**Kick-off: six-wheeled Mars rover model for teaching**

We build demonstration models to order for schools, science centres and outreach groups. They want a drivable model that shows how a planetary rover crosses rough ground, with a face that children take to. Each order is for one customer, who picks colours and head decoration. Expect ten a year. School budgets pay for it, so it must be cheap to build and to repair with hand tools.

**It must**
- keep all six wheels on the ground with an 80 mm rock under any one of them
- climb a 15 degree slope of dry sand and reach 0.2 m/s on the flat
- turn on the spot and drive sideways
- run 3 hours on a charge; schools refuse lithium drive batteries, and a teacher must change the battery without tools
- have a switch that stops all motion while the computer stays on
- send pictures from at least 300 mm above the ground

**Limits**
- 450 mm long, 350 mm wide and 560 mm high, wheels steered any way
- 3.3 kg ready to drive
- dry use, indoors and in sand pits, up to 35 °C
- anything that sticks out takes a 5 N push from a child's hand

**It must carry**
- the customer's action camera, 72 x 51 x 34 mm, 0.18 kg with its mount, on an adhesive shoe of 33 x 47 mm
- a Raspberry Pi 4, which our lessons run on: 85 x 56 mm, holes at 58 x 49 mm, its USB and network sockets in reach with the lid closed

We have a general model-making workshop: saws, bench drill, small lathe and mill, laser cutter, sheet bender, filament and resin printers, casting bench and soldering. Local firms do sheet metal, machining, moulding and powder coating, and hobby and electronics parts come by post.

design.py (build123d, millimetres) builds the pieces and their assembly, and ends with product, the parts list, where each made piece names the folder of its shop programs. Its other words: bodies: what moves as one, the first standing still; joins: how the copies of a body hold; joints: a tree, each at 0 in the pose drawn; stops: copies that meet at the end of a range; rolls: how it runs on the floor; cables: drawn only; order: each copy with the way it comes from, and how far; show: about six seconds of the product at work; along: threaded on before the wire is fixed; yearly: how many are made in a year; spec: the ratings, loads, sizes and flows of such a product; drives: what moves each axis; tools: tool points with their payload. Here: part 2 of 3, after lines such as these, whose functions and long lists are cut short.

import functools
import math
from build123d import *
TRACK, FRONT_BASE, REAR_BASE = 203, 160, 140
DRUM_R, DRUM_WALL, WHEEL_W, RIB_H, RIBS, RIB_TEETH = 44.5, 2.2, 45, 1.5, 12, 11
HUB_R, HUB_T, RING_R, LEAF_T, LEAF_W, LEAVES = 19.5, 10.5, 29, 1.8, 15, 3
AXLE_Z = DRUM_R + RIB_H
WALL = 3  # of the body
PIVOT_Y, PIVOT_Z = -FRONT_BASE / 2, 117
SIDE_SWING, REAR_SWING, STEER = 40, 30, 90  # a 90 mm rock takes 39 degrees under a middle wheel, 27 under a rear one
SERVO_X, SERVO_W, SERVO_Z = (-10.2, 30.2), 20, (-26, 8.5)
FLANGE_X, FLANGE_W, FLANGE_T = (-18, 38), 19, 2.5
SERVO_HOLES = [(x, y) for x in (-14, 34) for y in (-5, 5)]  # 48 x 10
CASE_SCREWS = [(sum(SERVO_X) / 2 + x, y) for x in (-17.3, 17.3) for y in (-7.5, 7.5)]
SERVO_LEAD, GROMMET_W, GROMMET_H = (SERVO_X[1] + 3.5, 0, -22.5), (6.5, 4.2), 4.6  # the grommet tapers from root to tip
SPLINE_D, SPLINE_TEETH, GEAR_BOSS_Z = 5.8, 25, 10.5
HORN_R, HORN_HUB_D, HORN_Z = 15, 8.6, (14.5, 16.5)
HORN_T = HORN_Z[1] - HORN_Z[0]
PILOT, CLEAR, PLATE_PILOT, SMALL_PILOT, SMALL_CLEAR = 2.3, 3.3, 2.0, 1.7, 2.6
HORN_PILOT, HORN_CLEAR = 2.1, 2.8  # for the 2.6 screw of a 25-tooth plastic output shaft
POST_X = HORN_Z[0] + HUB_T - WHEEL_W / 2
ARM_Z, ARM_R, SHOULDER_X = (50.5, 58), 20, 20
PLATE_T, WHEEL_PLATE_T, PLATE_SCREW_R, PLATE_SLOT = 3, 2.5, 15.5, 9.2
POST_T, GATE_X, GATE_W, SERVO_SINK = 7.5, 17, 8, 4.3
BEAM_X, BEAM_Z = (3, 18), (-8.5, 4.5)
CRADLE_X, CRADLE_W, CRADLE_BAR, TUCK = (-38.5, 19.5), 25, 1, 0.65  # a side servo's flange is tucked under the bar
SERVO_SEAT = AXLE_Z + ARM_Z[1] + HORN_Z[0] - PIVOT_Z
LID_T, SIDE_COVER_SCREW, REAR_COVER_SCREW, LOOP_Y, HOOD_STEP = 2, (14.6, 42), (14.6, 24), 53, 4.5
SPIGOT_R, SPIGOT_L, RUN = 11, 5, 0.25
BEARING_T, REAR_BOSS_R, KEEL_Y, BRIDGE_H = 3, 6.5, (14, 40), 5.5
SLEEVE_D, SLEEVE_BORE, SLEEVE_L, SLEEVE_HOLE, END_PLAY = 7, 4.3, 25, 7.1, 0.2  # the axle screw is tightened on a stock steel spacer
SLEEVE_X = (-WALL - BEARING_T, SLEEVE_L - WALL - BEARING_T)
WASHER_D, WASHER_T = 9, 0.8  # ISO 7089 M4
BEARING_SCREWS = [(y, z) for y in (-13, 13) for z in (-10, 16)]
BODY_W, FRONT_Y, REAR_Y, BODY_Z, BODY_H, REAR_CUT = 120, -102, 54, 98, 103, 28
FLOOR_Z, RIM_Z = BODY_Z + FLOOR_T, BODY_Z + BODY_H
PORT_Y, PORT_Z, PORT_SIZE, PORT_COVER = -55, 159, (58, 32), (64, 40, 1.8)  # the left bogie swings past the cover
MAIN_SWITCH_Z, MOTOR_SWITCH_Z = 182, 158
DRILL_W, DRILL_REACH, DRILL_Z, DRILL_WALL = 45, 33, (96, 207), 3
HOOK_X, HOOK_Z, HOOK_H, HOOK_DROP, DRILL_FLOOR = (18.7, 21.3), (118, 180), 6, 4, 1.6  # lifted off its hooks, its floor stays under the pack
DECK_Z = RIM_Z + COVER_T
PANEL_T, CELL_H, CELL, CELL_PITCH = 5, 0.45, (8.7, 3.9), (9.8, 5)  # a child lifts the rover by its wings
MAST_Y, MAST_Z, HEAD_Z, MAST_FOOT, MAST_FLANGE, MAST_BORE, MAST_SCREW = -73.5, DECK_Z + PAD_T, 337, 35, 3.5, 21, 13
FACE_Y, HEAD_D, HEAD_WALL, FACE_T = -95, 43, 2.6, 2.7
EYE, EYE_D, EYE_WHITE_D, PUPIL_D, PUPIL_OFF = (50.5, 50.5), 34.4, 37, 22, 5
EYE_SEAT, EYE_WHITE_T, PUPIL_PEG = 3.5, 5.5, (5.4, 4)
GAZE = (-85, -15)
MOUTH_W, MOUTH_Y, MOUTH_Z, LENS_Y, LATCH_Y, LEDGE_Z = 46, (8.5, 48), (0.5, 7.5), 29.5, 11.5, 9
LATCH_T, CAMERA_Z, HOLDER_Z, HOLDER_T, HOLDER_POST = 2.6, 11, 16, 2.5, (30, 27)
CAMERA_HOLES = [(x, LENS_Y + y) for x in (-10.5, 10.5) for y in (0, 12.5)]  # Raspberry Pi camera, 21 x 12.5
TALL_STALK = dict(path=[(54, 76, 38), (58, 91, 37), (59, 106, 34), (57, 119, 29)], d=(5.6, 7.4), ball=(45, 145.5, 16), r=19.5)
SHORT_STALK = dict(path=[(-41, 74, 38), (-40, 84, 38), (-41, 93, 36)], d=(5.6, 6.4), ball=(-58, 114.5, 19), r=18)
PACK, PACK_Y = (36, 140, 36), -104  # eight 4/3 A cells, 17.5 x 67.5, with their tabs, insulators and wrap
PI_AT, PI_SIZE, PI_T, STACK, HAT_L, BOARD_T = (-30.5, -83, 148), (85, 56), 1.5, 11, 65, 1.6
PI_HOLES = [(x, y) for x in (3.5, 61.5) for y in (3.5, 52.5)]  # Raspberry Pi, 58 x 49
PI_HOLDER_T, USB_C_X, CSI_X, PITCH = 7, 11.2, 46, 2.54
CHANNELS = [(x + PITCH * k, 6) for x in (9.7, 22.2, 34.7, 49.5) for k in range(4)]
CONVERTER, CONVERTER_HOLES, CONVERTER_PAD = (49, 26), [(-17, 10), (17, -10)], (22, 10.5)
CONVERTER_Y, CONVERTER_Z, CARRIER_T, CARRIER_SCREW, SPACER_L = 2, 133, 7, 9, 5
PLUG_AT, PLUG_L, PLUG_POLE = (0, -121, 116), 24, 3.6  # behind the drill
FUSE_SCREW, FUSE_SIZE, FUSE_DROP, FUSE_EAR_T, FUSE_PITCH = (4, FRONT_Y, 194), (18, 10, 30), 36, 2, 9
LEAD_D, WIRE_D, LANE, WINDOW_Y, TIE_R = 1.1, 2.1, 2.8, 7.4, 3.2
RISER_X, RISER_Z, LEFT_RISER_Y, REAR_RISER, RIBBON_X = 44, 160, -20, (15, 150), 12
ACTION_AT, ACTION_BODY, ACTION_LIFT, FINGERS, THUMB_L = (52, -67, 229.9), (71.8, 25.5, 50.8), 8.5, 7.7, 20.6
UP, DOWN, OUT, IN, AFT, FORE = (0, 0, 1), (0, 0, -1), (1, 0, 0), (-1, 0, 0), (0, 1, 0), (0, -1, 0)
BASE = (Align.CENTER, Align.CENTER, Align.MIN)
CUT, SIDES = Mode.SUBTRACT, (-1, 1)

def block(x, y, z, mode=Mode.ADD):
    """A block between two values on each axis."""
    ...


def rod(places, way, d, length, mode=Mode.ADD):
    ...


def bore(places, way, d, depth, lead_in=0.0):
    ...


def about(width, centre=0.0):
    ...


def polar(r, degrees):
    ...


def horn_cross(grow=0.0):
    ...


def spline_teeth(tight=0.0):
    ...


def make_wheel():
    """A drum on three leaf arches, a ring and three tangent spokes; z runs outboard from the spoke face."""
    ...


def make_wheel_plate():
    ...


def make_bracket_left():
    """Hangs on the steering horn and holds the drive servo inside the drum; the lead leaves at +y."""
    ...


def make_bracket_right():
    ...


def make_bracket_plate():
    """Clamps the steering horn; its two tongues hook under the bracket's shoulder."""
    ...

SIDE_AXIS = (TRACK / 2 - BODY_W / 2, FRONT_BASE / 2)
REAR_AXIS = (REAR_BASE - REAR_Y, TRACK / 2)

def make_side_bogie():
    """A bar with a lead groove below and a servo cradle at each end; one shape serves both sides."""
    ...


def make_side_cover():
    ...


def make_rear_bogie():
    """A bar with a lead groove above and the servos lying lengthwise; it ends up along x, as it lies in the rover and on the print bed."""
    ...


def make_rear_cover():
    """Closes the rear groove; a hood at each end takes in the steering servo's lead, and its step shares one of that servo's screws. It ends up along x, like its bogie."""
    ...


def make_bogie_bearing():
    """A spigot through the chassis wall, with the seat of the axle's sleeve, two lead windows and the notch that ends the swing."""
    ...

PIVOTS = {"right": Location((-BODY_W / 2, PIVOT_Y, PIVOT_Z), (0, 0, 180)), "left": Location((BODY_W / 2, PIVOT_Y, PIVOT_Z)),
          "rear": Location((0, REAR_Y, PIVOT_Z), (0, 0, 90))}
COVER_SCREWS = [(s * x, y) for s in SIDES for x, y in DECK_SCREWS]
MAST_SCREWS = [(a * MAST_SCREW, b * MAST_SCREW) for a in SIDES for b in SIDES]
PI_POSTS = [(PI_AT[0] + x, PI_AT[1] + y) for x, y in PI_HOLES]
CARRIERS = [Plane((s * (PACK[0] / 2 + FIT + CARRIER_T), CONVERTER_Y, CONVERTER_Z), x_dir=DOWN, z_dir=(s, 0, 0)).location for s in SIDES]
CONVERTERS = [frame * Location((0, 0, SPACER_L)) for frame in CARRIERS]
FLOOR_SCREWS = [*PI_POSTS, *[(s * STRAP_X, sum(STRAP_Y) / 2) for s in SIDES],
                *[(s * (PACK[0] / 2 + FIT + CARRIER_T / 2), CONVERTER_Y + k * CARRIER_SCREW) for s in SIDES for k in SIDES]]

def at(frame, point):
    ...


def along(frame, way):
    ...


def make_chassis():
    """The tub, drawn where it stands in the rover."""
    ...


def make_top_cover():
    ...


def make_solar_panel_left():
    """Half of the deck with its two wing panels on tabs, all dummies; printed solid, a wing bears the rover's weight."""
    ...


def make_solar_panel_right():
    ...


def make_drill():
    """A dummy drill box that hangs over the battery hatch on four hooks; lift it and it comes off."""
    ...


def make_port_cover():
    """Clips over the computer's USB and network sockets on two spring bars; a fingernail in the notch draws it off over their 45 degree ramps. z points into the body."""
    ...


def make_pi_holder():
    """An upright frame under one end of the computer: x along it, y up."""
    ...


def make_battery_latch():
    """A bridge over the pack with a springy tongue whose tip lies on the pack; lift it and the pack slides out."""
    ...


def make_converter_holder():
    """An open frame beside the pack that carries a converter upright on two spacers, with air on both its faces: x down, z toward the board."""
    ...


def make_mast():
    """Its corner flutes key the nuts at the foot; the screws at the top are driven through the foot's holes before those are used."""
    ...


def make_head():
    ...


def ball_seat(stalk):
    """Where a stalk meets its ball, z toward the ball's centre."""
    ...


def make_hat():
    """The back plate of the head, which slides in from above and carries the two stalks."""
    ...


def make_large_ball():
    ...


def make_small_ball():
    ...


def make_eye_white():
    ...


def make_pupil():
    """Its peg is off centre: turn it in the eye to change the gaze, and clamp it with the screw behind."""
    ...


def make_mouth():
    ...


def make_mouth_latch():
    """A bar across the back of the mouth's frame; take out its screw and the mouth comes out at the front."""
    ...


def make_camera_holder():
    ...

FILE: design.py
# ---------------------------------------------------------------- bought units

def make_servo_case():
    length, middle = SERVO_X[1] - SERVO_X[0], sum(SERVO_X) / 2
    with BuildPart() as p:
        with BuildSketch(Plane.XY.offset(SERVO_Z[0])):
            with Locations((middle, 0)):
                RectangleRounded(length, SERVO_W, 1.5)
        extrude(amount=SERVO_Z[1] - SERVO_Z[0])
        chamfer(p.edges().group_by(Axis.Z)[0] + p.edges().group_by(Axis.Z)[-1], 0.5)
        for z in (-21, -3):  # joints of the case's three parts
            with BuildSketch(Plane.XY.offset(z)):
                with Locations((middle, 0)):
                    Rectangle(length + 1, SERVO_W + 1)
                    RectangleRounded(length - 0.4, SERVO_W - 0.4, 1.3, mode=CUT)
            extrude(amount=0.3, mode=CUT)
        with BuildSketch() as flange:
            with Locations((middle, 0)):
                Rectangle(FLANGE_X[1] - FLANGE_X[0], FLANGE_W)
            chamfer(flange.vertices(), 1.5)
        extrude(amount=FLANGE_T)
        with BuildSketch(Plane.XZ):
            Polygon((FLANGE_X[0] + 1, FLANGE_T), (FLANGE_X[1] - 1, FLANGE_T), (SERVO_X[1], FLANGE_T + 2), (SERVO_X[0], FLANGE_T + 2), align=None)
        extrude(amount=0.75, both=True)
        with BuildSketch(Plane.XY.offset(SERVO_Z[1])):
            Circle(6.5)
            with Locations((6, 0)):
                SlotOverall(20, 9)
        extrude(amount=GEAR_BOSS_Z - SERVO_Z[1])
        with BuildSketch(Plane.XY.offset(SERVO_LEAD[2])):
            half = [(SERVO_X[1] - 1, GROMMET_W[0] / 2), (SERVO_X[1], GROMMET_W[0] / 2), (SERVO_LEAD[0], GROMMET_W[1] / 2)]
            Polygon(*[(x, -y) for x, y in half], *half[::-1], align=None)
        extrude(amount=GROMMET_H / 2, both=True)
        block(about(3, middle), about(SERVO_W - 3), about(0.5, SERVO_Z[0]), CUT)  # band across the base
        bore([(x, y, 0) for x, y in SERVO_HOLES], UP, 4.2, FLANGE_T)
        bore([(0, 0, GEAR_BOSS_Z)], DOWN, SPLINE_D + 0.1, 7)
        bore([(x, y, SERVO_Z[0]) for x, y in CASE_SCREWS], UP, 3.6, 1.2)
    return p.part


def make_case_screw():
    """One of the four screws that close a servo."""
    with BuildPart() as p:
        pan_head(3.4, 1.3)
    return p.part


def make_servo_output():
    with BuildPart() as p:
        rod([(0, 0, GEAR_BOSS_Z + 0.5)], DOWN, SPLINE_D, 7.45)
        extrude(Plane.XY.offset(GEAR_BOSS_Z + 0.5) * spline_teeth(), HORN_Z[0] - GEAR_BOSS_Z - 0.5)
        bore([(0, 0, HORN_Z[0])], DOWN, HORN_PILOT, 8)
    return p.part


def make_horn():
    with BuildPart() as p:
        extrude(Plane.XY.offset(HORN_Z[0]) * horn_cross(), HORN_T)
        rod([(0, 0, HORN_Z[0])], DOWN, HORN_HUB_D, HORN_Z[0] - GEAR_BOSS_Z - 0.7)
        extrude(Plane.XY.offset(HORN_Z[0]) * spline_teeth(0.03), -HORN_Z[0], mode=CUT)
        bore([(0, 0, HORN_Z[0])], UP, HORN_CLEAR, HORN_T)
        bore([(*polar(r, 45 + 90 * k), HORN_Z[0]) for r in (10, 13) for k in range(4)], UP, 1.4, HORN_T)
    return p.part


def make_computer():
    """Raspberry Pi 4 B, from the corner at its power socket."""
    with BuildPart() as p:
        with BuildSketch():
            RectangleRounded(*PI_SIZE, 3, align=Align.MIN)
        extrude(amount=PI_T)
        for x, y, h in [(about(15, 29), about(15, 32.5), 2.4), (about(10, 45), about(14, 32.5), 1), (about(10, 12), about(12, 42), 1.6), (about(8, 59), about(8, 24), 1),
                        (about(3, CSI_X), about(21, 11.5), 5.5), (about(3, 4), about(21, 28), 5.5), (about(7, 54), (0, 12), 6), (about(50.8, 32.5), about(5, 52.5), 2.5)]:
            block(x, y, (PI_T, PI_T + h))
        with Locations(*[(32.5 + (i - 9.5) * PITCH, 52.5 + s * PITCH / 2, PI_T + 2.5) for i in range(20) for s in SIDES]):
            Box(0.64, 0.64, 6, align=BASE)
        block((-2.5, 12), about(11, 28), (-1.2, 0))  # memory card
        for x in (26, 39.5):  # micro HDMI
            block(about(6.6, x), (-1, 6.5), (PI_T, PI_T + 3))
        block(about(9, USB_C_X), (-1.2, 6.2), (PI_T, PI_T + 3.2))
        block(about(8.3, USB_C_X), (-1.2, 5.4), about(2.5, PI_T + 1.6), CUT)  # USB-C
        for y in (9, 27):  # USB A
            block((70, 87), about(13.4, y), (PI_T, PI_T + 16))
            for z in (4, 12.3):
                block((78, 87), about(12.4, y), about(5, PI_T + z), CUT)
        block((66, 87), about(16, 45.75), (PI_T, PI_T + 13.5))
        block((74, 87), about(11.8, 45.75), (PI_T + 3, PI_T + 11), CUT)  # RJ45
        bore([(x, y, 0) for x, y in PI_HOLES], UP, 2.7, PI_T)
    return p.part


def make_servo_board():
    """A 16-channel PCA9685 board on the computer's 40-pin header."""
    with BuildPart() as p:
        with BuildSketch():
            RectangleRounded(HAT_L, PI_SIZE[1], 3, align=Align.MIN)
            with Locations((CSI_X, 11.5)):
                SlotOverall(18, 2, rotation=90, mode=CUT)
        extrude(amount=BOARD_T)
        block(about(50.8, 32.5), about(5, 52.5), (2.5 - STACK, 0))
        block(about(49.2, 32.5), about(3.4, 52.5), (2.5 - STACK, -2), CUT)
        block(about(9.7, 30), about(4.4, 24), (BOARD_T, BOARD_T + 1.1))
        block((0.5, 8), about(8, 22), (BOARD_T, BOARD_T + 9))  # 6 V terminal
        bore([(4.2, 22 + s * 1.75, BOARD_T + 9) for s in SIDES], DOWN, 2.6, 1.5)
        rod([(14, 22, BOARD_T)], UP, 8, 11)
        for group in range(0, len(CHANNELS), 4):
            block((CHANNELS[group][0] - PITCH / 2, CHANNELS[group + 3][0] + PITCH / 2), about(3 * PITCH, CHANNELS[0][1]), (BOARD_T, BOARD_T + 2.5))
        with Locations(*[(x, y + k * PITCH, BOARD_T + 2.5) for x, y in CHANNELS for k in (-1, 0, 1)]):
            Box(0.64, 0.64, 6, align=BASE)
        bore([(x, y, 0) for x, y in PI_HOLES], UP, 2.7, BOARD_T)
    return p.part


def make_servo_plug():
    with BuildPart() as p:
        Box(2.4, 7.7, 14, align=BASE)
        with Locations(*[(0, k * PITCH) for k in (-1, 0, 1)]):
            Box(0.6, 0.6, 7, align=BASE, mode=CUT)
    return p.part


def make_power_plug():
    """An angled USB-C plug, from the mouth of its socket."""
    with BuildPart() as p:
        block((-9, 6), (-9, 0), about(6.4))
        fillet(p.edges().filter_by(Axis.X), 2)
        block(about(8.3), (0, 6.4), about(2.54))
    return p.part


def converter_board():
    """Input pads at -x, output pads at +x; both plus pads lie along the +y edge. Solder joints stand out below."""
    Box(*CONVERTER, BOARD_T, align=BASE)
    rod([(s * 20, 0, BOARD_T) for s in SIDES], UP, 8, 10.4)
    block((-14, -4.5), (4, 8.6), (BOARD_T, BOARD_T + 10))  # trimmer
    rod([(k * PITCH - 9.25, 6.3, 0) for k in (-1, 0, 1)], DOWN, 1.2, 2)
    rod([(a * CONVERTER_PAD[0], b * CONVERTER_PAD[1], 0) for a in SIDES for b in SIDES], DOWN, 2.4, 2)
    bore([(x, y, 0) for x, y in CONVERTER_HOLES], UP, 3.2, BOARD_T)


def make_computer_converter():
    """LM2596 module."""
    with BuildPart() as p:
        converter_board()
        block((-14.5, -5), (-10, 0), (BOARD_T, BOARD_T + 4.5))
        block((4.5, 15.5), (-4, 7), (BOARD_T, BOARD_T + 7))
    return p.part


def make_servo_converter():
    """Synchronous module, with a finned heat sink on its transistors."""
    with BuildPart() as p:
        converter_board()
        block((-15, 0), (-12, 2), (BOARD_T, BOARD_T + 10))
        for k in range(5):
            block((-15, 0), about(1.6, 2.6 * k - 10.2), (BOARD_T + 3, BOARD_T + 10), CUT)
        block((2, 15), (-5, 8), (BOARD_T, BOARD_T + 8))
    return p.part


def make_battery():
    with BuildPart() as p:
        block(about(PACK[0]), (0, PACK[1]), (0, PACK[2]))
        fillet(p.edges().filter_by(Axis.Y), 8.9)
    return p.part


def make_battery_plug():
    """An XT60 pair, mated."""
    with BuildPart() as p:
        with BuildSketch() as s:
            Rectangle(15.6, 8)
            chamfer(s.vertices().group_by(Axis.X)[0], 2.5)
        extrude(amount=PLUG_L)
    return p.part


def make_fuse_holder():
    """An in-line holder for a mini blade fuse, from the hole in its cap's ear; the body with both leads pulls down out of the cap."""
    w, t, h = FUSE_SIZE
    with BuildPart() as p:
        with BuildSketch(Plane((0, -t / 2, -FUSE_DROP))):
            RectangleRounded(w - 1, t - 1, 3)
        extrude(amount=h / 2)
        with BuildSketch(Plane((0, -t / 2, h / 2 - FUSE_DROP))):
            RectangleRounded(w, t, 3)
        extrude(amount=h / 2)
        block(about(9), (-FUSE_EAR_T, 0), (h - FUSE_DROP, 0))
        rod([(0, 0, 0)], FORE, 9, FUSE_EAR_T)
        bore([(0, 0, 0)], FORE, CLEAR, FUSE_EAR_T)
    return p.part


def make_main_switch():
    with BuildPart() as p:
        Cylinder(11.5, 2, align=BASE)
        chamfer(p.edges().group_by(Axis.Z)[-1], 1)
        with BuildSketch(Plane.YZ):
            Polygon((-7, 2), (7, 2), (7, 5.5), (0, 3.2), (-7, 2.6), align=None)
        extrude(amount=5, both=True)
        rod([(0, 0, 0)], DOWN, 19.9, 16)
        block(about(2), (9, 10.7), (-8, 0))
        with BuildSketch(Plane.XZ):
            Polygon((-10.5, -WALL), (-9.5, -10), (9.5, -10), (10.5, -WALL), align=None)
        extrude(amount=2, both=True)
        with Locations(*[(a * 4.5, b * 3.5, -23) for a in SIDES for b in SIDES]):
            Box(4.8, 0.8, 7, align=BASE)
    return p.part


def make_motor_switch():
    with BuildPart() as p:
        block(about(13), about(8), (-13, -3))
        block(about(10), about(0.8), (-18.1, -13))
        rod([(0, 0, -3)], UP, 6, 8)
        rod([(0, 0, 5)], UP, 3, 9.7)
        fillet(p.edges().group_by(Axis.Z)[-1], 1.4)
    return p.part


def make_camera_module():
    with BuildPart() as p:
        block(about(25), (LENS_Y - 9.5, LENS_Y + 14.5), (0, 1))
        fillet(p.edges().filter_by(Axis.Z), 2)
        block(about(8.5), about(8.5, LENS_Y), (-3.2, 0))
        block(about(21), (LENS_Y - 9.5, LENS_Y - 4), (1, 3.5))
        bore([(x, y, 0) for x, y in CAMERA_HOLES], UP, 2.3, 1)
    return p.part


def make_camera_lens():
    with BuildPart() as p:
        rod([(0, LENS_Y, -3.2)], DOWN, 7, 4)
        bore([(0, LENS_Y, -7.2)], UP, 2.5, 0.5, 0.4)
    return p.part


ACTION_LENS, ACTION_SCREEN = (20, ACTION_LIFT + 34.8), (-15.5, ACTION_LIFT + 29)


def make_action_camera():
    """From its hinge; it looks toward -y."""
    w, d, h = ACTION_BODY
    with BuildPart() as p:
        with BuildSketch(Plane.XZ):
            with Locations((0, ACTION_LIFT + h / 2)):
                RectangleRounded(w, h, 7)
        extrude(amount=d / 2, both=True)
        fillet(p.edges().group_by(Axis.Y)[0] + p.edges().group_by(Axis.Y)[-1], 2)
        with BuildSketch(Plane.XZ.offset(d / 2 - 3)):
            with Locations(ACTION_LENS):
                RectangleRounded(31, 31, 6)
        extrude(amount=10)
        chamfer(p.edges().group_by(Axis.Y)[0], 1)
        with BuildSketch(Plane.XZ.offset(d / 2 + 7)):
            with Locations(ACTION_LENS):
                RectangleRounded(26, 26, 4)
        extrude(amount=-1, mode=CUT)
        with BuildSketch(Plane.XZ.offset(d / 2)):
            with Locations(ACTION_SCREEN):
                RectangleRounded(29, 31, 3)
        extrude(amount=-1, mode=CUT)
        bore([(ACTION_LENS[0] + 2 * i, -d / 2, ACTION_LIFT + 11 + 2 * j) for i in range(-4, 5) for j in (-1, 0, 1)], AFT, 1, 0.6)  # microphone
        with BuildSketch(Plane.XZ.offset(-d / 2)):  # rear screen
            with Locations((0, ACTION_LIFT + h / 2)):
                RectangleRounded(w - 9, h - 9, 3)
        extrude(amount=0.4, mode=CUT)
        with BuildSketch(Plane.XY.offset(ACTION_LIFT + h)):  # shutter
            with Locations((-17, 0)):
                RectangleRounded(16, 13, 5)
        extrude(amount=0.8)
        with BuildSketch(Plane.YZ.offset(w / 2)):  # mode button
            with Locations((0, ACTION_LIFT + 20)):
                RectangleRounded(11, 13, 4)
        extrude(amount=0.6)
        for s in SIDES:
            block((s * 1.6, s * 4.6), about(14), (0, ACTION_LIFT + 1))
            rod([(s * 1.6, 0, 0)], (s, 0, 0), 14, 3)
        bore([(-FINGERS, 0, 0)], OUT, 5.3, 2 * FINGERS)
    return p.part


def make_action_lens():
    with BuildPart() as p:
        with BuildSketch():
            RectangleRounded(25.8, 25.8, 4)
        extrude(amount=0.8)
        with BuildSketch(Plane.XY.offset(0.8)):
            for r, mode in ((8.5, Mode.ADD), (7.5, CUT), (5, Mode.ADD), (4, CUT)):
                Circle(r, mode=mode)
        extrude(amount=-0.3, mode=CUT)
    return p.part


def make_action_screen():
    with BuildPart() as p:
        with BuildSketch():
            RectangleRounded(25, 26, 1.5)
        extrude(amount=0.8)
    return p.part


def make_action_mount():
    """The buckle in its adhesive shoe, from the hinge."""
    sole = DECK_Z + PANEL_T + CELL_H - ACTION_AT[2]
    with BuildPart() as p:
        with BuildSketch(Plane.XY.offset(sole)):
            with Locations((0, 8)):
                RectangleRounded(31.4, 45.4, 5.2)
        extrude(amount=1)  # adhesive pad
        with BuildSketch(Plane.XY.offset(sole + 1)):
            with Locations((0, 8)):
                RectangleRounded(33, 47, 6)
        extrude(amount=3)
        chamfer(p.edges().group_by(Axis.Z)[-1], 1.2)
        with BuildSketch(Plane.XY.offset(sole + 4)):
            RectangleRounded(29, 25, 4)
        extrude(amount=8)
        fillet(p.edges().group_by(Axis.Z)[-1], 3)
        for s in SIDES:  # the buckle's prongs
            block((s * 10, s * 14), (8, 36), (sole + 4, sole + 9))
            block((s * 10, s * 16), (30, 36), (sole + 4, sole + 12))
        block(about(8), (8, 30), (sole + 4, sole + 7))
        for x in ((-FINGERS, -4.6), (-1.6, 1.6), (4.6, FINGERS)):
            block(x, about(15), (sole + 11, 0))
            rod([(x[0], 0, 0)], OUT, 15, x[1] - x[0])
        bore([(-FINGERS, 0, 0)], OUT, 5.3, 2 * FINGERS)
    return p.part


def make_thumb_screw():
    with BuildPart() as p:
        rod([(0, 0, 0)], DOWN, 5, THUMB_L)
        rod([(0, 0, 0)], UP, 8.5, 22)
        with Locations((0, 0, 22)):
            Cone(4.25, 6, 5, align=BASE)
        with BuildSketch(Plane.XY.offset(27)):
            Circle(6)
            with PolarLocations(5, 3, 30):
                SlotOverall(9, 5)
        extrude(amount=9)
    return p.part


# ---------------------------------------------------------------- fasteners

def cross_recess(top, span, depth):
    with Locations((0, 0, top - depth)):
        for turn in (0, 90):
            Box(span, span / 4.5, depth, rotation=(0, 0, turn), align=BASE, mode=CUT)


def pan_head(d, height):
    with BuildSketch(Plane.XZ, mode=Mode.PRIVATE) as s:
        Rectangle(d / 2, height, align=Align.MIN)
        fillet(s.vertices().group_by(Axis.X)[-1].sort_by(Axis.Y)[-1], 0.5 * height)
    revolve(s.sketch, Axis.Z)
    cross_recess(height, 0.55 * d, 0.5 * height)


def shank(d, length, point):
    rod([(0, 0, 0)], DOWN, d, length - point)
    if point:
        with Locations((0, 0, -length)):
            Cone(0.1 * d, d / 2, point, align=BASE)


def pan_screw(d, length, head, height, point=0.0):
    with BuildPart() as p:
        pan_head(head, height)
        shank(d, length, point)
    return p.part


def countersunk_screw(d, length, head, point=0.0):
    with BuildPart() as p:
        with Locations((0, 0, (d - head) / 2)):
            Cone(d / 2, head / 2, (head - d) / 2, align=BASE)
        shank(d, length, point)
        cross_recess(0, 0.5 * head, 0.3 * d)
    return p.part


def button_screw(d, length, head, height, key):
    with BuildPart() as p:
        with BuildSketch(Plane.XZ):
            with BuildLine():
                Polyline((0.2 * head, height), (0, height), (0, 0), (head / 2, 0), (head / 2, 0.25))
                RadiusArc((head / 2, 0.25), (0.2 * head, height), -d)
            make_face()
        revolve(axis=Axis.Z)
        shank(d, length, 0)
        with BuildSketch(Plane.XY.offset(height)):
            RegularPolygon(key / 2, 6, major_radius=False)
        extrude(amount=-0.65 * height, mode=CUT)
    return p.part


def nut(d, flats, height, collar=0.0, dome=False):
    with BuildPart() as p:
        with BuildSketch():
            RegularPolygon(flats / 2, 6, major_radius=False)
        extrude(amount=height)
        if collar:
            rod([(0, 0, height)], UP, flats - 0.4, collar)
            fillet(p.edges().group_by(Axis.Z)[-1], flats / 2 - 0.4 if dome else 0.5)
        bore([(0, 0, 0)], UP, d, height + (2 if dome else collar))
    return p.part


def ring(outside, inside, z):
    with BuildPart() as p:
        rod([(0, 0, z[0])], UP, outside, z[1] - z[0])
        bore([(0, 0, z[0])], UP, inside, z[1] - z[0])
    return p.part


def make_cable_tie():
    with BuildPart() as p:
        with BuildSketch():
            Circle(TIE_R + 1)
            with Locations(polar(TIE_R + 1.4, 45)):
                Rectangle(2.8, 3, rotation=45)
            Circle(TIE_R, mode=CUT)
        extrude(amount=1.25, both=True)
    return p.part


def make_standoff():
    with BuildPart() as p:
        with BuildSketch():
            RegularPolygon(2.25, 6, major_radius=False)
        extrude(amount=STACK)
        shank(2.5, 6, 0)
        bore([(0, 0, STACK)], DOWN, 2.5, 7)
    return p.part


# ---------------------------------------------------------------- places

def facing(origin, z, x=None):
    return Plane(origin, x_dir=x, z_dir=z).location


class Station:
    """One of the six wheels, with its number, its name and its frames."""

    def __init__(self, n, name, side, y, bogie, end):
        self.n, self.name, self.bogie, self.end = n, name, bogie, end
        self.axis = REAR_AXIS if bogie == "rear" else SIDE_AXIS
        self.fork = Location((side * TRACK / 2, y, AXLE_Z), (0, 0, 90 - 90 * side))
        self.steering = PIVOTS[bogie] * facing((self.axis[0], end * self.axis[1], SERVO_SEAT), DOWN, IN)
        self.drive = self.fork * facing((POST_X, 0, 0), IN, UP)
        self.wheel = self.fork * facing((-WHEEL_W / 2, 0, 0), OUT, AFT)
        self.plate = self.fork * Location((0, 0, ARM_Z[1]))
        self.hand = side if y < 0 else -side  # the lead leaves the bracket toward the bogie's pivot


STATIONS = [Station(1, "front right", -1, -FRONT_BASE, "right", 1), Station(2, "front left", 1, -FRONT_BASE, "left", -1),
            Station(3, "middle right", -1, 0, "right", -1), Station(4, "middle left", 1, 0, "left", 1),
            Station(5, "rear right", -1, REAR_BASE, "rear", 1), Station(6, "rear left", 1, REAR_BASE, "rear", -1)]
BRONZE = STATIONS[1]
STEERING, DRIVING = [s.steering for s in STATIONS], [s.drive for s in STATIONS]
HEAD = facing((0, FACE_Y, HEAD_Z), AFT, IN)
PI = Location(PI_AT)
BOARD = PI * Location((0, 0, PI_T + STACK))
USED_CHANNELS = CHANNELS[:8] + CHANNELS[12:]  # right, rear and left bogie
ACTION, FUSE = Location(ACTION_AT), Location(FUSE_SCREW)
FUSE_OUT, FUSE_IN = (at(FUSE, (k * FUSE_PITCH / 2, -FUSE_SIZE[1] / 2, -FUSE_DROP)) for k in (1, -1))
POWER_PLUG = PI * Location((USB_C_X, -1.2, PI_T + 1.6))
MAIN_SWITCH, MOTOR_SWITCH = facing((0, REAR_Y, MAIN_SWITCH_Z), AFT, IN), facing((0, REAR_Y, MOTOR_SWITCH_Z), AFT, IN)
SIDE_PIVOTS = [PIVOTS["right"], PIVOTS["left"]]
NECK = [facing((x, MAST_Y + y, HEAD_Z), DOWN) for x, y in MAST_SCREWS]
SHARED = {s.n: (SERVO_HOLES[-1][0], s.end * SERVO_HOLES[-1][1]) for s in STATIONS if s.bogie == "rear"}  # the flange holes under the rear cover's steps
FLANGE_SCREWS = [(s, hole) for s in STATIONS for hole in SERVO_HOLES if hole != SHARED.get(s.n)]
BODY_TIES = [facing((s * 9, *REAR_RISER), (0, -1, 0.4), OUT) for s in SIDES]

if __name__ == "__main__":
    wheel, wheel_plate, bracket_plate = make_wheel(), make_wheel_plate(), make_bracket_plate()
    bracket_left, bracket_right = make_bracket_left(), make_bracket_right()
    side_bogie, side_cover, bearing = make_side_bogie(), make_side_cover(), make_bogie_bearing()
    pi_holder, converter_holder, eye_white, pupil = make_pi_holder(), make_converter_holder(), make_eye_white(), make_pupil()
    case, output, horn, servo_plug, standoff = make_servo_case(), make_servo_output(), make_horn(), make_servo_plug(), make_standoff()
    case_screw, cable_tie = make_case_screw(), make_cable_tie()
    tapping, horn_screw, small_screw = pan_screw(2.9, 9.5, 5.5, 2.4, 2.3), pan_screw(2.6, 8, 4.9, 2.16, 2.08), pan_screw(2.2, 6.5, 4.2, 1.8, 1.76)
    converter_screw, hood_screw = pan_screw(2.9, 13, 5.5, 2.4, 2.3), pan_screw(2.9, 16, 5.5, 2.4, 2.3)
    neck_screw, foot_screw = button_screw(3, 8, 5.7, 1.65, 2), pan_screw(3, 14, 5.6, 2.4)
    plate_screw, floor_screw, deck_screw = countersunk_screw(2.5, 10, 5, 3), countersunk_screw(3, 12, 6, 3.6), countersunk_screw(3, 16, 6.72)
    bearing_screw, axle, board_screw = pan_screw(3, 12, 5.6, 2.4), pan_screw(4, 35, 8, 3.1), pan_screw(2.5, 6, 5, 2.1)
    lock_nut, axle_nut, washer = nut(3, 5.5, 2.4, 1.6), nut(4, 7, 3.2, 1.8), ring(WASHER_D, 4.3, (0, WASHER_T))
    insert, head_insert, board_insert = ring(4, 3, (-6, 0)), ring(4, 3, (-4, 0)), ring(3.5, 2.5, (-4, 0))
    sleeve, spacer, hood_spacer = ring(SLEEVE_D, SLEEVE_BORE, (0, SLEEVE_L)), ring(6, 3.2, (0, SPACER_L)), ring(6, 3.2, (0, BEAM_Z[1] - SERVO_SEAT))
    assembly = Compound(children=[
        Location((0, 0, 0)) * make_chassis(),  # Chassis-1
        Location((0, 0, RIM_Z)) * make_top_cover(),  # Top cover-1
        Location((0, 0, DECK_Z)) * make_solar_panel_left(),  # Solar panel left-1
        Location((0, 0, DECK_Z)) * make_solar_panel_right(),  # Solar panel right-1
        Location((0, FRONT_Y, DRILL_Z[0])) * make_drill(),  # Drill-1
        facing((BODY_W / 2, PORT_Y, PORT_Z), IN, FORE) * make_port_cover(),  # Port cover-1
        *[Location((x, y, RIM_Z)) * insert for x, y in COVER_SCREWS],  # Insert
        *[Location((x, y, DECK_Z + PANEL_T + CELL_H)) * deck_screw for x, y in COVER_SCREWS],  # Deck screw
        Location((0, MAST_Y, MAST_Z)) * make_mast(),  # Mast-1
        *[frame * Location((0, 0, MAST_FLANGE)) * neck_screw for frame in NECK],  # Mast screw
        *[frame * head_insert for frame in NECK],  # Head insert
        *[facing((x, MAST_Y + y, RIM_Z), DOWN) * foot_screw for x, y in MAST_SCREWS],  # Mast foot screw
        *[facing((x, MAST_Y + y, MAST_Z + MAST_FLANGE), UP, (x, y, 0)) * lock_nut for x, y in MAST_SCREWS],  # Mast foot nut
        HEAD * make_head(),  # Head-1
        HEAD * make_hat(),  # Hat-1
        HEAD * ball_seat(TALL_STALK).location * make_large_ball(),  # Large ball-1
        HEAD * ball_seat(SHORT_STALK).location * make_small_ball(),  # Small ball-1
        *[HEAD * Location((s * EYE[0], EYE[1], FACE_T)) * eye_white for s in (1, -1)],  # Eye white
        *[HEAD * Location((s * EYE[0], EYE[1], FACE_T), (0, 0, turn)) * pupil for s, turn in zip((1, -1), GAZE)],  # Pupil
        *[HEAD * Location((s * EYE[0], EYE[1], FACE_T + EYE_WHITE_T)) * small_screw for s in (1, -1)],  # Pupil screw
        HEAD * make_mouth(),  # Mouth-1
        HEAD * Location((0, LATCH_Y, LEDGE_Z)) * make_mouth_latch(),  # Mouth latch-1
        HEAD * Location((0, 0, HOLDER_Z)) * make_camera_holder(),  # Camera holder-1
        HEAD * Location((0, 0, CAMERA_Z)) * make_camera_module(),  # Camera module-1
        HEAD * Location((0, 0, CAMERA_Z)) * make_camera_lens(),  # Camera lens-1
        *[HEAD * facing((x, y, CAMERA_Z), DOWN) * small_screw for x, y in CAMERA_HOLES],  # Camera screw
        HEAD * Location((0, LATCH_Y, LEDGE_Z + LATCH_T)) * pan_screw(2.2, 9.5, 4.2, 1.8, 1.76),  # Latch screw-1
        *[HEAD * Location((s * HOLDER_POST[0], HOLDER_POST[1], HOLDER_Z + HOLDER_T)) * tapping for s in SIDES],  # Holder screw
        *[frame * bearing for frame in PIVOTS.values()],  # Bogie bearing
        *[frame * facing((0, y, z), OUT) * bearing_screw for frame in PIVOTS.values() for y, z in BEARING_SCREWS],  # Bearing screw
        *[frame * facing((-WALL - BEARING_T, y, z), IN, UP) * lock_nut for frame in PIVOTS.values() for y, z in BEARING_SCREWS],  # Bearing nut
        *[frame * facing((SLEEVE_X[0], 0, 0), OUT) * sleeve for frame in PIVOTS.values()],  # Axle sleeve
        *[frame * facing((SLEEVE_X[1] + WASHER_T, 0, 0), OUT) * axle for frame in PIVOTS.values()],  # Axle screw
        *[frame * facing((x, 0, 0), way) * washer for frame in PIVOTS.values() for x, way in zip(SLEEVE_X, (IN, OUT))],  # Axle washer
        *[frame * facing((SLEEVE_X[0] - WASHER_T, 0, 0), IN, UP) * axle_nut for frame in PIVOTS.values()],  # Axle nut
        *[frame * side_bogie for frame in SIDE_PIVOTS],  # Side bogie
        *[frame * Location((0, 0, BEAM_Z[0] - LID_T)) * side_cover for frame in SIDE_PIVOTS],  # Side cable cover
        Location((0, REAR_Y, PIVOT_Z)) * make_rear_bogie(),  # Rear bogie-1
        Location((0, REAR_Y, PIVOT_Z + BEAM_Z[1])) * make_rear_cover(),  # Rear cable cover-1
        *[frame * facing((SIDE_COVER_SCREW[0], s * SIDE_COVER_SCREW[1], BEAM_Z[0] - LID_T), DOWN) * tapping for frame in SIDE_PIVOTS for s in SIDES],  # Cover screw
        *[PIVOTS["rear"] * Location((REAR_COVER_SCREW[0], s * REAR_COVER_SCREW[1], BEAM_Z[1] + LID_T)) * tapping for s in SIDES],  # Cover screw
        *[frame * case for frame in STEERING],  # Steering servo
        *[frame * output for frame in STEERING],  # Steering output
        *[frame * facing((x, y, SERVO_Z[0] + 1.2), DOWN) * case_screw for frame in STEERING for x, y in CASE_SCREWS],  # Case screw
        *[s.steering * facing((x, y, 0), DOWN) * tapping for s, (x, y) in FLANGE_SCREWS],  # Steering servo screw
        *[STEERING[n - 1] * facing((x, y, 0), DOWN) * hood_spacer for n, (x, y) in SHARED.items()],  # Hood spacer

        *[STEERING[n - 1] * facing((x, y, SERVO_SEAT - BEAM_Z[1] - HOOD_STEP), DOWN) * hood_screw for n, (x, y) in SHARED.items()],  # Hood screw
        *[frame * case for frame in DRIVING],  # Drive servo
        *[frame * output for frame in DRIVING],  # Drive output
        *[frame * Location((x, y, FLANGE_T)) * tapping for frame in DRIVING for x, y in SERVO_HOLES],  # Drive servo screw
        *[frame * horn for frame in STEERING + DRIVING],  # Horn
        *[frame * Location((0, 0, HORN_Z[1])) * horn_screw for frame in STEERING + DRIVING],  # Horn screw
        *[s.fork * bracket_left for s in STATIONS if s.hand > 0],  # Wheel bracket left
        *[s.fork * bracket_right for s in STATIONS if s.hand < 0],  # Wheel bracket right
        *[s.plate * bracket_plate for s in STATIONS],  # Bracket plate
        *[s.plate * Location((0, k * PLATE_SCREW_R, PLATE_T)) * plate_screw for s in STATIONS for k in SIDES],  # Plate screw
        *[s.wheel * wheel for s in STATIONS if s is not BRONZE],  # Wheel
        BRONZE.wheel * wheel,  # Bronze wheel-1
        *[s.wheel * Location((0, 0, HUB_T)) * wheel_plate for s in STATIONS],  # Wheel plate
        *[s.wheel * Location((k * PLATE_SCREW_R, 0, HUB_T + WHEEL_PLATE_T)) * plate_screw for s in STATIONS for k in SIDES],  # Plate screw
        *[facing((x, PI_AT[1] + PI_SIZE[1] / 2, FLOOR_Z), OUT, AFT) * pi_holder for x, _ in PI_POSTS[::2]],  # Computer holder
        Location((0, 0, FLOOR_Z)) * make_battery_latch(),  # Battery latch-1
        *[facing((x, y, BODY_Z), DOWN) * floor_screw for x, y in FLOOR_SCREWS],  # Floor screw
        *[PI * Location((x, y, 0)) * board_insert for x, y in PI_HOLES],  # Board insert
        PI * make_computer(),  # Computer-1
        *[PI * Location((x, y, PI_T)) * standoff for x, y in PI_HOLES],  # Standoff
        BOARD * make_servo_board(),  # Servo board-1
        *[BOARD * Location((x, y, BOARD_T)) * board_screw for x, y in PI_HOLES],  # Board screw
        *[BOARD * Location((x, y, BOARD_T + 2.5)) * servo_plug for x, y in USED_CHANNELS],  # Servo plug
        POWER_PLUG * make_power_plug(),  # Power plug-1
        CONVERTERS[0] * make_computer_converter(),  # Computer converter-1
        CONVERTERS[1] * make_servo_converter(),  # Servo converter-1
        *[frame * converter_holder for frame in CARRIERS],  # Converter holder
        *[frame * Location((x, y, 0)) * spacer for frame in CARRIERS for x, y in CONVERTER_HOLES],  # Converter spacer
        *[frame * Location((x, y, BOARD_T)) * converter_screw for frame in CONVERTERS for x, y in CONVERTER_HOLES],  # Converter screw
        Location((0, PACK_Y, FLOOR_Z)) * make_battery(),  # Battery-1
        Location(PLUG_AT) * make_battery_plug(),  # Battery plug-1
        FUSE * make_fuse_holder(),  # Fuse holder-1
        FUSE * facing((0, -FUSE_EAR_T, 0), FORE) * tapping,  # Fuse screw-1
        *[frame * cable_tie for frame in BODY_TIES],  # Cable tie
        MAIN_SWITCH * make_main_switch(),  # Main switch-1
        MOTOR_SWITCH * make_motor_switch(),  # Motor switch-1
        MOTOR_SWITCH * nut(6, 8, 1.6),  # Switch nut-1
        ACTION * make_action_mount(),  # Action camera mount-1
        ACTION * make_action_camera(),  # Action camera-1
        ACTION * facing((ACTION_LENS[0], -ACTION_BODY[1] / 2 - 6, ACTION_LENS[1]), FORE, OUT) * make_action_lens(),  # Action camera lens-1
        ACTION * facing((ACTION_SCREEN[0], 1 - ACTION_BODY[1] / 2, ACTION_SCREEN[1]), FORE, OUT) * make_action_screen(),  # Action camera screen-1
        ACTION * facing((FINGERS, 0, 0), OUT, AFT) * make_thumb_screw(),  # Thumb screw-1
        ACTION * facing((-FINGERS, 0, 0), IN, AFT) * nut(5, 8, 4, 6, dome=True),  # Dome nut-1
    ])


# ---------------------------------------------------------------- product

def copies(name, first, count=1):
    return [f"{name}-{first + k}" for k in range(count)]


def printed(folder, finish):
    return {"folder": folder, "material": "ASA", "finish": finish}


def unit(name, finish, material, grams, **more):
    return {"bought": name, "finish": finish, "material": material, "grams": grams, **more}


BLACK, GREY, WHITE, RED = "#1c1b1a plastic", "#a9a9a8 plastic", "#f3efe9 plastic", "#7d352c plastic"
STEERING_SERVO = "standard hobby servo, 180 degrees, 6 V, 0.27 N m"
DRIVE_SERVO = "standard hobby servo, continuous rotation, 6 V, 0.27 N m, 50 rpm"
CAMERA, ACTION_CAMERA = "Raspberry Pi camera module v2, 3.3 V", "action camera 72 x 51 x 34, self-contained"
PIECES = {
    "Chassis": printed("chassis", BLACK), "Top cover": printed("top_cover", GREY),
    "Solar panel left": printed("solar_panel_left", RED), "Solar panel right": printed("solar_panel_right", RED),
    "Drill": printed("drill", BLACK), "Port cover": printed("port_cover", BLACK),
    "Mast": printed("mast", GREY), "Head": printed("head", GREY), "Hat": printed("hat", WHITE),
    "Large ball": printed("large_ball", WHITE), "Small ball": printed("small_ball", WHITE),
    "Eye white": printed("eye_white", "#98948e plastic"), "Pupil": printed("pupil", GREY), "Mouth": printed("mouth", "#98948e plastic"),
    "Mouth latch": printed("mouth_latch", GREY), "Camera holder": printed("camera_holder", GREY),
    "Bogie bearing": printed("bogie_bearing", GREY), "Side bogie": printed("side_bogie", GREY), "Rear bogie": printed("rear_bogie", GREY),
    "Side cable cover": printed("side_cover", BLACK), "Rear cable cover": printed("rear_cover", BLACK),
    "Wheel bracket left": printed("bracket_left", BLACK), "Wheel bracket right": printed("bracket_right", BLACK),
    "Bracket plate": printed("bracket_plate", GREY), "Wheel plate": printed("wheel_plate", GREY),
    "Wheel": printed("wheel", "#9c988c plastic"), "Bronze wheel": printed("wheel", "#7d5c32 plastic"),
    "Computer holder": printed("pi_holder", GREY), "Battery latch": printed("battery_latch", GREY), "Converter holder": printed("converter_holder", GREY),
    "Steering servo": unit(STEERING_SERVO, BLACK, "ABS", 41), "Steering output": unit(STEERING_SERVO, WHITE, "acetal (POM)", 2),
    "Case screw": unit(STEERING_SERVO, "nickel", "steel", 0.08),
    "Drive servo": unit(DRIVE_SERVO, BLACK, "ABS", 41), "Drive output": unit(DRIVE_SERVO, WHITE, "acetal (POM)", 2),
    "Horn": unit("servo cross horn, 25-tooth spline", BLACK, "PA6", 1),
    "Computer": unit("Raspberry Pi 4 B computer, 2 GB, 5 V 3 W, with memory card", "#1f7a3c plastic", "FR4", 47),
    "Servo board": unit("16-channel PWM servo HAT, PCA9685, 6 V, 10 A terminal", "#1d4c9c plastic", "FR4", 28),
    "Servo plug": unit("servo plug, 3 pins at 2.54", BLACK, "PA6", 0.5),
    "Power plug": unit("USB-C plug, angled", BLACK, "PVC", 4),
    "Computer converter": unit("step-down converter LM2596, set to 5 V, 3 A", "#1d4c9c plastic", "FR4", 13),
    "Servo converter": unit("synchronous step-down converter with heat sink, set to 6 V, 10 A, 94% efficient", "#1d4c9c plastic", "FR4", 22),
    "Converter spacer": unit("nylon spacer 6 x 3.2 x 5", WHITE, "PA6", 0.1), "Hood spacer": unit("nylon spacer 6 x 3.2 x 3", BLACK, "PA6", 0.07),
    "Axle sleeve": unit("steel spacer sleeve 7 x 4.3 x 25", "zinc steel", "steel", 4.7),
    "Battery": unit("NiMH battery pack 9.6 V 3800 mAh", "#a52019 plastic", "PVC", 460),
    "Cable tie": unit("cable tie 2.5 x 100, cut short", BLACK, "PA6", 0.1),
    "Battery plug": unit("XT60 plug and socket", "#e6c619 plastic", "PA6", 7),
    "Fuse holder": unit("in-line fuse holder with mini blade fuse, 7.5 A", BLACK, "PVC", 6),
    "Main switch": unit("round rocker switch, two poles, 20 mm, 10 A", BLACK, "PA6", 6),
    "Motor switch": unit("miniature toggle switch, 6 A", "nickel", "PA6", 4, threads=[{"male": True, "d": 6, "pitch": 0.75, "from": [0, 0, -3], "to": [0, 0, 5]}]),
    "Switch nut": unit("panel nut M6 x 0.75", "nickel", "brass", 0.4, threads=[{"male": False, "d": 6, "pitch": 0.75, "from": [0, 0, 0], "to": [0, 0, 1.6]}]),
    "Camera module": unit(CAMERA, "#1f7a3c plastic", "FR4", 2.5), "Camera lens": unit(CAMERA, BLACK, "PC", 0.5),
    "Action camera": unit(ACTION_CAMERA, "#303134 plastic", "PC", 148), "Action camera lens": unit(ACTION_CAMERA, "#17130f plastic", "glass", 3),
    "Action camera screen": unit(ACTION_CAMERA, "#77736a plastic", "glass", 2),
    "Action camera mount": unit("action camera buckle in its adhesive shoe", BLACK, "PC", 17),
    "Thumb screw": unit("action camera thumb screw M5", BLACK, "PC", 8, threads=[{"male": True, "d": 5, "pitch": 0.8, "from": [0, 0, -10], "to": [0, 0, -THUMB_L]}]),
    "Standoff": unit("hexagon standoff M2.5 x 11, male and female", "brass", "brass", 1.3, threads=[
        {"male": True, "d": 2.5, "pitch": 0.45, "from": [0, 0, 0], "to": [0, 0, -6]}, {"male": False, "d": 2.5, "pitch": 0.45, "from": [0, 0, STACK], "to": [0, 0, STACK - 7]}]),
    **{name: {"bought": "TAPPING 2.9x9.5"} for name in ("Holder screw", "Cover screw", "Steering servo screw", "Drive servo screw", "Fuse screw")},
    "Converter screw": {"bought": "TAPPING 2.9x13"}, "Hood screw": {"bought": "TAPPING 2.9x16"},
    "Mast screw": {"bought": "ISO7380 M3x8", "finish": "zinc steel"}, "Head insert": {"bought": "INSERT M3x4"},
    "Mast foot screw": {"bought": "ISO7045 M3x14"}, "Mast foot nut": {"bought": "ISO10511 M3"},
    "Camera screw": {"bought": "TAPPING 2.2x6.5"}, "Pupil screw": {"bought": "TAPPING 2.2x6.5"}, "Latch screw": {"bought": "TAPPING 2.2x9.5"},
    "Horn screw": {"bought": "TAPPING 2.6x8"}, "Plate screw": {"bought": "WOOD 2.5x10"}, "Floor screw": {"bought": "WOOD 3x12"},
    "Deck screw": {"bought": "ISO10642 M3x16", "finish": "zinc steel"}, "Insert": {"bought": "INSERT M3x6"}, "Board screw": {"bought": "ISO7045 M2.5x6"},
    "Board insert": {"bought": "INSERT M2.5x4"},
    "Bearing screw": {"bought": "ISO7045 M3x12"}, "Bearing nut": {"bought": "ISO10511 M3"}, "Dome nut": {"bought": "DIN1587 M5"},
    "Axle screw": {"bought": "ISO7045 M4x35"}, "Axle washer": {"bought": "ISO7089 M4"}, "Axle nut": {"bought": "ISO10511 M4"},
}


def put(names, way=UP, travel=20):
    return {"put": [names] if isinstance(names, str) else names, "from": list(way), "travel": travel}


def put_by(names, *moves):
    return {"put": [names] if isinstance(names, str) else names, "path": [[v * length for v in way] for way, length in moves]}


def bracket_of(s):
    return f"Wheel bracket {'left' if s.hand > 0 else 'right'}-{sum(t.hand == s.hand for t in STATIONS[:s.n])}"


def wheel_of(s):
    return "Bronze wheel-1" if s is BRONZE else f"Wheel-{s.n - (s.n > BRONZE.n)}"


BODIES, JOINTS, STOPS, DRIVES, GROUPS, MOUNTING = {"body": ["Chassis-1"]}, [], [], [], [], []
for k, (name, frame) in enumerate(PIVOTS.items()):
    beam, cover, swing = ("Rear bogie-1", "Rear cable cover-1", REAR_SWING) if name == "rear" else (f"Side bogie-{k + 1}", f"Side cable cover-{k + 1}", SIDE_SWING)
    bogie, cover_screws, outward = f"{name} bogie", copies("Cover screw", 2 * k + 1, 2), along(frame, OUT)
    hood_spacers, hood_screws = (copies(c, 1, len(SHARED) if name == "rear" else 0) for c in ("Hood spacer", "Hood screw"))
    BODIES[bogie] = [beam, cover, *cover_screws, *hood_spacers, *hood_screws]
    JOINTS.append({"name": bogie, "type": "hinge", "on": "body", "moves": bogie, "at": at(frame, (SPIGOT_L, 0, 0)), "axis": AFT if name == "rear" else OUT,
                   "range": [-swing, swing], "holds_by": "load", "lifted": True})
    STOPS += [{"joint": bogie, "at": s * swing, "between": [beam, f"Bogie bearing-{k + 1}"]} for s in SIDES]
    servo_steps, wheel_steps = [], []
    for s in (s for s in STATIONS if s.bogie == name):
        n, fork, hub, inboard = s.n, f"{s.name} bracket", f"{s.name} wheel", along(s.fork, IN)
        steering_servo = [f"Steering servo-{n}", *copies("Case screw", 4 * n - 3, 4)]
        steering_screws = [f"Steering servo screw-{i + 1}" for i, (t, _) in enumerate(FLANGE_SCREWS) if t is s]
        drive_servo, drive_screws = [f"Drive servo-{n}", f"Drive output-{n}"], copies("Drive servo screw", 4 * n - 3, 4)
        top_screws, hub_screws = copies("Plate screw", 2 * n - 1, 2), copies("Plate screw", 2 * n + 11, 2)
        BODIES[bogie] += steering_servo + steering_screws
        BODIES[fork] = [bracket_of(s), f"Steering output-{n}", f"Horn-{n}", f"Horn screw-{n}", f"Bracket plate-{n}", *top_screws, f"Drive servo-{n}", *drive_screws]
        BODIES[hub] = [wheel_of(s), f"Drive output-{n}", f"Horn-{n + 6}", f"Horn screw-{n + 6}", f"Wheel plate-{n}", *hub_screws]
        JOINTS += [{"name": f"{s.name} steering", "type": "hinge", "on": bogie, "moves": fork, "at": at(s.steering, (0, 0, GEAR_BOSS_Z - 3)), "axis": UP, "range": [-STEER, STEER]},
                   {"name": hub, "type": "hinge", "on": fork, "moves": hub, "at": at(s.drive, (0, 0, GEAR_BOSS_Z - 3)), "axis": OUT}]
        # peak is the servos' stall torque at 6 V, rated half of it; 294 degrees a second at the wheel is 0.23 m/s, and a 15 degree sand slope takes 0.1 N m
        DRIVES += [{"joint": f"{s.name} steering", "by": [f"Steering servo-{n}", f"Steering output-{n}"], "rated": 0.13, "peak": 0.27, "speed": 300, "brake": False},
                   {"joint": hub, "by": [f"Drive servo-{n}", f"Drive output-{n}"], "rated": 0.13, "peak": 0.27, "speed": 294, "brake": False}]
        GROUPS += [{"group": fork, "steps": [{"put": [bracket_of(s)]}, put(f"Horn-{n}"), put(f"Bracket plate-{n}", inboard, 50), put(top_screws)]},
                   {"group": hub, "steps": [{"put": [wheel_of(s)]}, *[put(c, along(s.fork, OUT), 50) for c in (f"Horn-{n + 6}", f"Wheel plate-{n}", hub_screws)]]}]
        servo_steps += [put_by(steering_servo + [f"Steering output-{n}"], (UP, 2.3), (outward, TUCK), (UP, 40)), put(steering_screws, UP, 40)]
        wheel_steps += [put(f"@{fork}", DOWN, 20), put_by(f"Horn screw-{n}", (DOWN, 18), (inboard, 30)), put_by(drive_servo, (inboard, SERVO_SINK), (along(s.fork, (0, s.hand, 0)), 32), (inboard, 60)),
                        put(drive_screws, inboard, 30), put(f"@{hub}", inboard, 50), put(f"Horn screw-{n + 6}", inboard, 25)]
    lid = UP if name == "rear" else DOWN
    closing = [put_by(c, (UP, 8.3), (FORE, 4), (UP, 30)) for c in (hood_spacers, cover)] if name == "rear" else [put(cover, DOWN)]
    inward = along(frame, IN)
    # all four leads are laid in the groove and the hub's slits before the cover goes on; their plugs then go straight through the bearing's windows
    GROUPS += [{"group": bogie, "steps": [{"put": [beam]}, *servo_steps, *wheel_steps, *closing, put(cover_screws + hood_screws, lid, 35)]},
               {"group": f"{name} bearing", "steps": [{"put": [f"Bogie bearing-{k + 1}"]}, put(f"Axle sleeve-{k + 1}", outward, 15)]}]
    MOUNTING.append(([put_by(f"@{name} bearing", (inward, 8.5), (UP, 6.5), (inward, 16), (UP, 110)), put(copies("Bearing screw", 4 * k + 1, 4), outward, 15),
                      put_by(copies("Bearing nut", 4 * k + 1, 4), (inward, 12), (UP, 110))],
                     [put(f"@{bogie}", outward, 80), put(f"Axle washer-{2 * k + 2}", outward, 30), put(f"Axle screw-{k + 1}", outward, 40),
                      *[put_by(c, (inward, 20), (UP, 110)) for c in (f"Axle washer-{2 * k + 1}", f"Axle nut-{k + 1}")]]))
for k, (board, s) in enumerate(zip(("Computer converter-1", "Servo converter-1"), SIDES)):
    GROUPS += [{"group": f"converter {k + 1}", "steps": [{"put": [f"Converter holder-{k + 1}"]},
                                                         *[put(c, (s, 0, 0)) for c in (copies("Converter spacer", 2 * k + 1, 2), board, copies("Converter screw", 2 * k + 1, 2))]]}]

ORDER = [
    *GROUPS,
    {"group": "camera", "steps": [{"put": ["Camera holder-1"]}, put(["Camera module-1", "Camera lens-1"], FORE), put(copies("Camera screw", 1, 4), FORE)]},
    {"group": "hat", "steps": [{"put": ["Hat-1"]}, put("Large ball-1", along(HEAD, tuple(ball_seat(TALL_STALK).z_dir))), put("Small ball-1", along(HEAD, tuple(ball_seat(SHORT_STALK).z_dir)))]},
    {"group": "top", "steps": [
        {"put": ["Head-1"]}, *[put_by(f"Eye white-{k + 1}", (AFT, 18), ((-s, 0, 0), 8), (DOWN, 8), (AFT, 40)) for k, s in enumerate(SIDES)], put(copies("Pupil", 1, 2), FORE),
        put(copies("Pupil screw", 1, 2), AFT, 50), put("Mouth-1", FORE), put_by("Mouth latch-1", (AFT, 12), (UP, 10), (AFT, 40)), put("Latch screw-1", AFT, 50),
        put(copies("Head insert", 1, 4), DOWN), put("Mast-1", DOWN),
        # these four are laid in from the side; the driver comes straight up through the holes in the mast's foot, which are still empty
        *[put_by(f"Mast screw-{k + 1}", (DOWN, 25), ((x / MAST_SCREW, 0, 0), 90)) for k, (x, _) in enumerate(MAST_SCREWS)],
        put("Top cover-1", DOWN), *[put_by(f"Mast foot nut-{k + 1}", (UP, 25), ((x / MAST_SCREW, 0, 0), 90)) for k, (x, _) in enumerate(MAST_SCREWS)],
        put(copies("Mast foot screw", 1, 4), DOWN)]},
    {"group": "computer", "steps": [{"put": ["Computer-1"]}, put("Power plug-1", FORE)]},
    {"put": ["Chassis-1"]}, put(copies("Insert", 1, 4)),
    *[step for bearing_steps, _ in MOUNTING for step in bearing_steps], *[step for _, bogie_steps in MOUNTING for step in bogie_steps],
    put("Main switch-1", AFT, 30), put_by("Motor switch-1", (FORE, 40), (UP, 60)), put("Switch nut-1", AFT),
    put_by("Battery latch-1", (UP, 12), (AFT, 22), (UP, 100)), put("@converter 1", UP, 110), put("@converter 2", UP, 110),
    put(copies("Computer holder", 1, 2), UP, 110), put(copies("Floor screw", 1, len(FLOOR_SCREWS)), DOWN), put(copies("Board insert", 1, 4), UP, 60),
    # the ribbon is latched into the bare computer, and the servo board goes down over it by its slot
    put("@computer", UP, 60), put(copies("Standoff", 1, 4), UP, 60), put("Servo board-1", UP, 60), put(copies("Board screw", 1, 4), UP, 60),
    *[put(c, UP, 60) for c in copies("Servo plug", 1, 12)], {"put": copies("Cable tie", 1, len(BODY_TIES)), "in_place": "tied"},
    # its free end goes up the mast and out at the open back of the head, where it is latched into the camera before that goes in
    put("@top", UP, 20), put("@camera", AFT, 50), put(copies("Holder screw", 1, 2), AFT, 50), put("@hat", UP, 85),
    put("Solar panel left-1", OUT, 100), put("Solar panel right-1", IN, 100), put(copies("Deck screw", 1, 4)),
    put("Battery-1", FORE, 150), put("Battery plug-1", FORE, 30), put("Fuse holder-1", FORE, 30), put("Fuse screw-1", FORE, 30),
    put_by("Drill-1", (UP, HOOK_DROP + 0.5), (FORE, 45)), put("Port cover-1", OUT, 20),
    put("Action camera mount-1"), put(["Action camera-1", "Action camera lens-1", "Action camera screen-1"], FORE, 50), put("Thumb screw-1", OUT, 110), put_by("Dome nut-1", (IN, 8), (FORE, 60)),
]

JOINS = [
    # a horn is pushed on its spline, which carries the torque, and held by its screw
    *[[f"Horn-{n}", f"Steering output-{n}", "press"] for n in range(1, 7)], *[[f"Horn-{n + 6}", f"Drive output-{n}", "press"] for n in range(1, 7)],
    # the knurled inserts are melted in with a soldering iron
    *[[c, "Chassis-1", "press"] for c in copies("Insert", 1, 4)], *[[c, "Head-1", "press"] for c in copies("Head insert", 1, 4)],
    *[[c, f"Computer holder-{k // 2 + 1}", "press"] for k, c in enumerate(copies("Board insert", 1, 4))],
    *[[f"Axle sleeve-{k}", f"Bogie bearing-{k}", "glue"] for k in (1, 2, 3)],  # epoxy fills the seat, where a press fit would creep loose
    # the plugs are gripped by their contact springs
    *[[c, "Servo board-1", "press"] for c in copies("Servo plug", 1, 12)], ["Power plug-1", "Computer-1", "press"],
    *[[f"Eye white-{k}", "Head-1", "glue"] for k in (1, 2)], ["Large ball-1", "Hat-1", "glue"], ["Small ball-1", "Hat-1", "glue"],
    ["Hat-1", "Head-1", "rests"], ["Drill-1", "Chassis-1", "rests"],
    ["Port cover-1", "Chassis-1", "snap"], ["Main switch-1", "Chassis-1", "snap"], ["Battery-1", "Battery latch-1", "snap"],
    ["Action camera mount-1", "Solar panel left-1", "glue"],  # by the shoe's own adhesive pad
]


def cable(d, finish, start, end, *runs):
    """A lead that leaves its terminal along start and enters the next along end; each run is a body and points on it."""
    stops = [(body, Vector(point)) for body, points in runs for point in points]
    ways = [((b[1] - a[1]).normalized() + (c[1] - b[1]).normalized()).normalized() for a, b, c in zip(stops, stops[1:], stops[2:])]
    return {"d": d, "finish": finish, "through": [[body, [round(v, 2) for v in point], [round(v, 3) for v in way]] for (body, point), way in zip(stops, [start, *ways, end])]}


def three_cores(start, end, across, *runs):
    """A flat servo lead: signal, supply and ground side by side, twisted on its way so that they meet the plug's pins in order."""
    line = cable(LEAD_D, None, start, end, *runs)["through"]
    ways, sides = [Vector(way) for _, _, way in line], [Vector(across)]
    for a, b in zip(ways, ways[1:]):
        sides.append((sides[-1] - (a + b) * (sides[-1].dot(b) / (1 + a.dot(b)))).normalized())
    twist = math.atan2(sides[-1].cross(Vector(AFT)).dot(ways[-1]), sides[-1].Y)
    turns = [twist * k / (len(line) - 1) for k in range(len(line))]
    steps = [(side * math.cos(t) + way.cross(side) * math.sin(t)) * LEAD_D for side, way, t in zip(sides, ways, turns)]
    steps[-1] *= PITCH / LEAD_D
    return [{"d": LEAD_D, "finish": finish, "through": [[body, [round(v, 2) for v in Vector(point) + step * k], way] for (body, point, way), step in zip(line, steps)]}
            for k, finish in ((1, SIGNAL), (0, PLUS), (-1, MINUS))]


def run(frame, hand, points):
    return [at(frame, (x, hand * y, z)) for x, y, z in points]
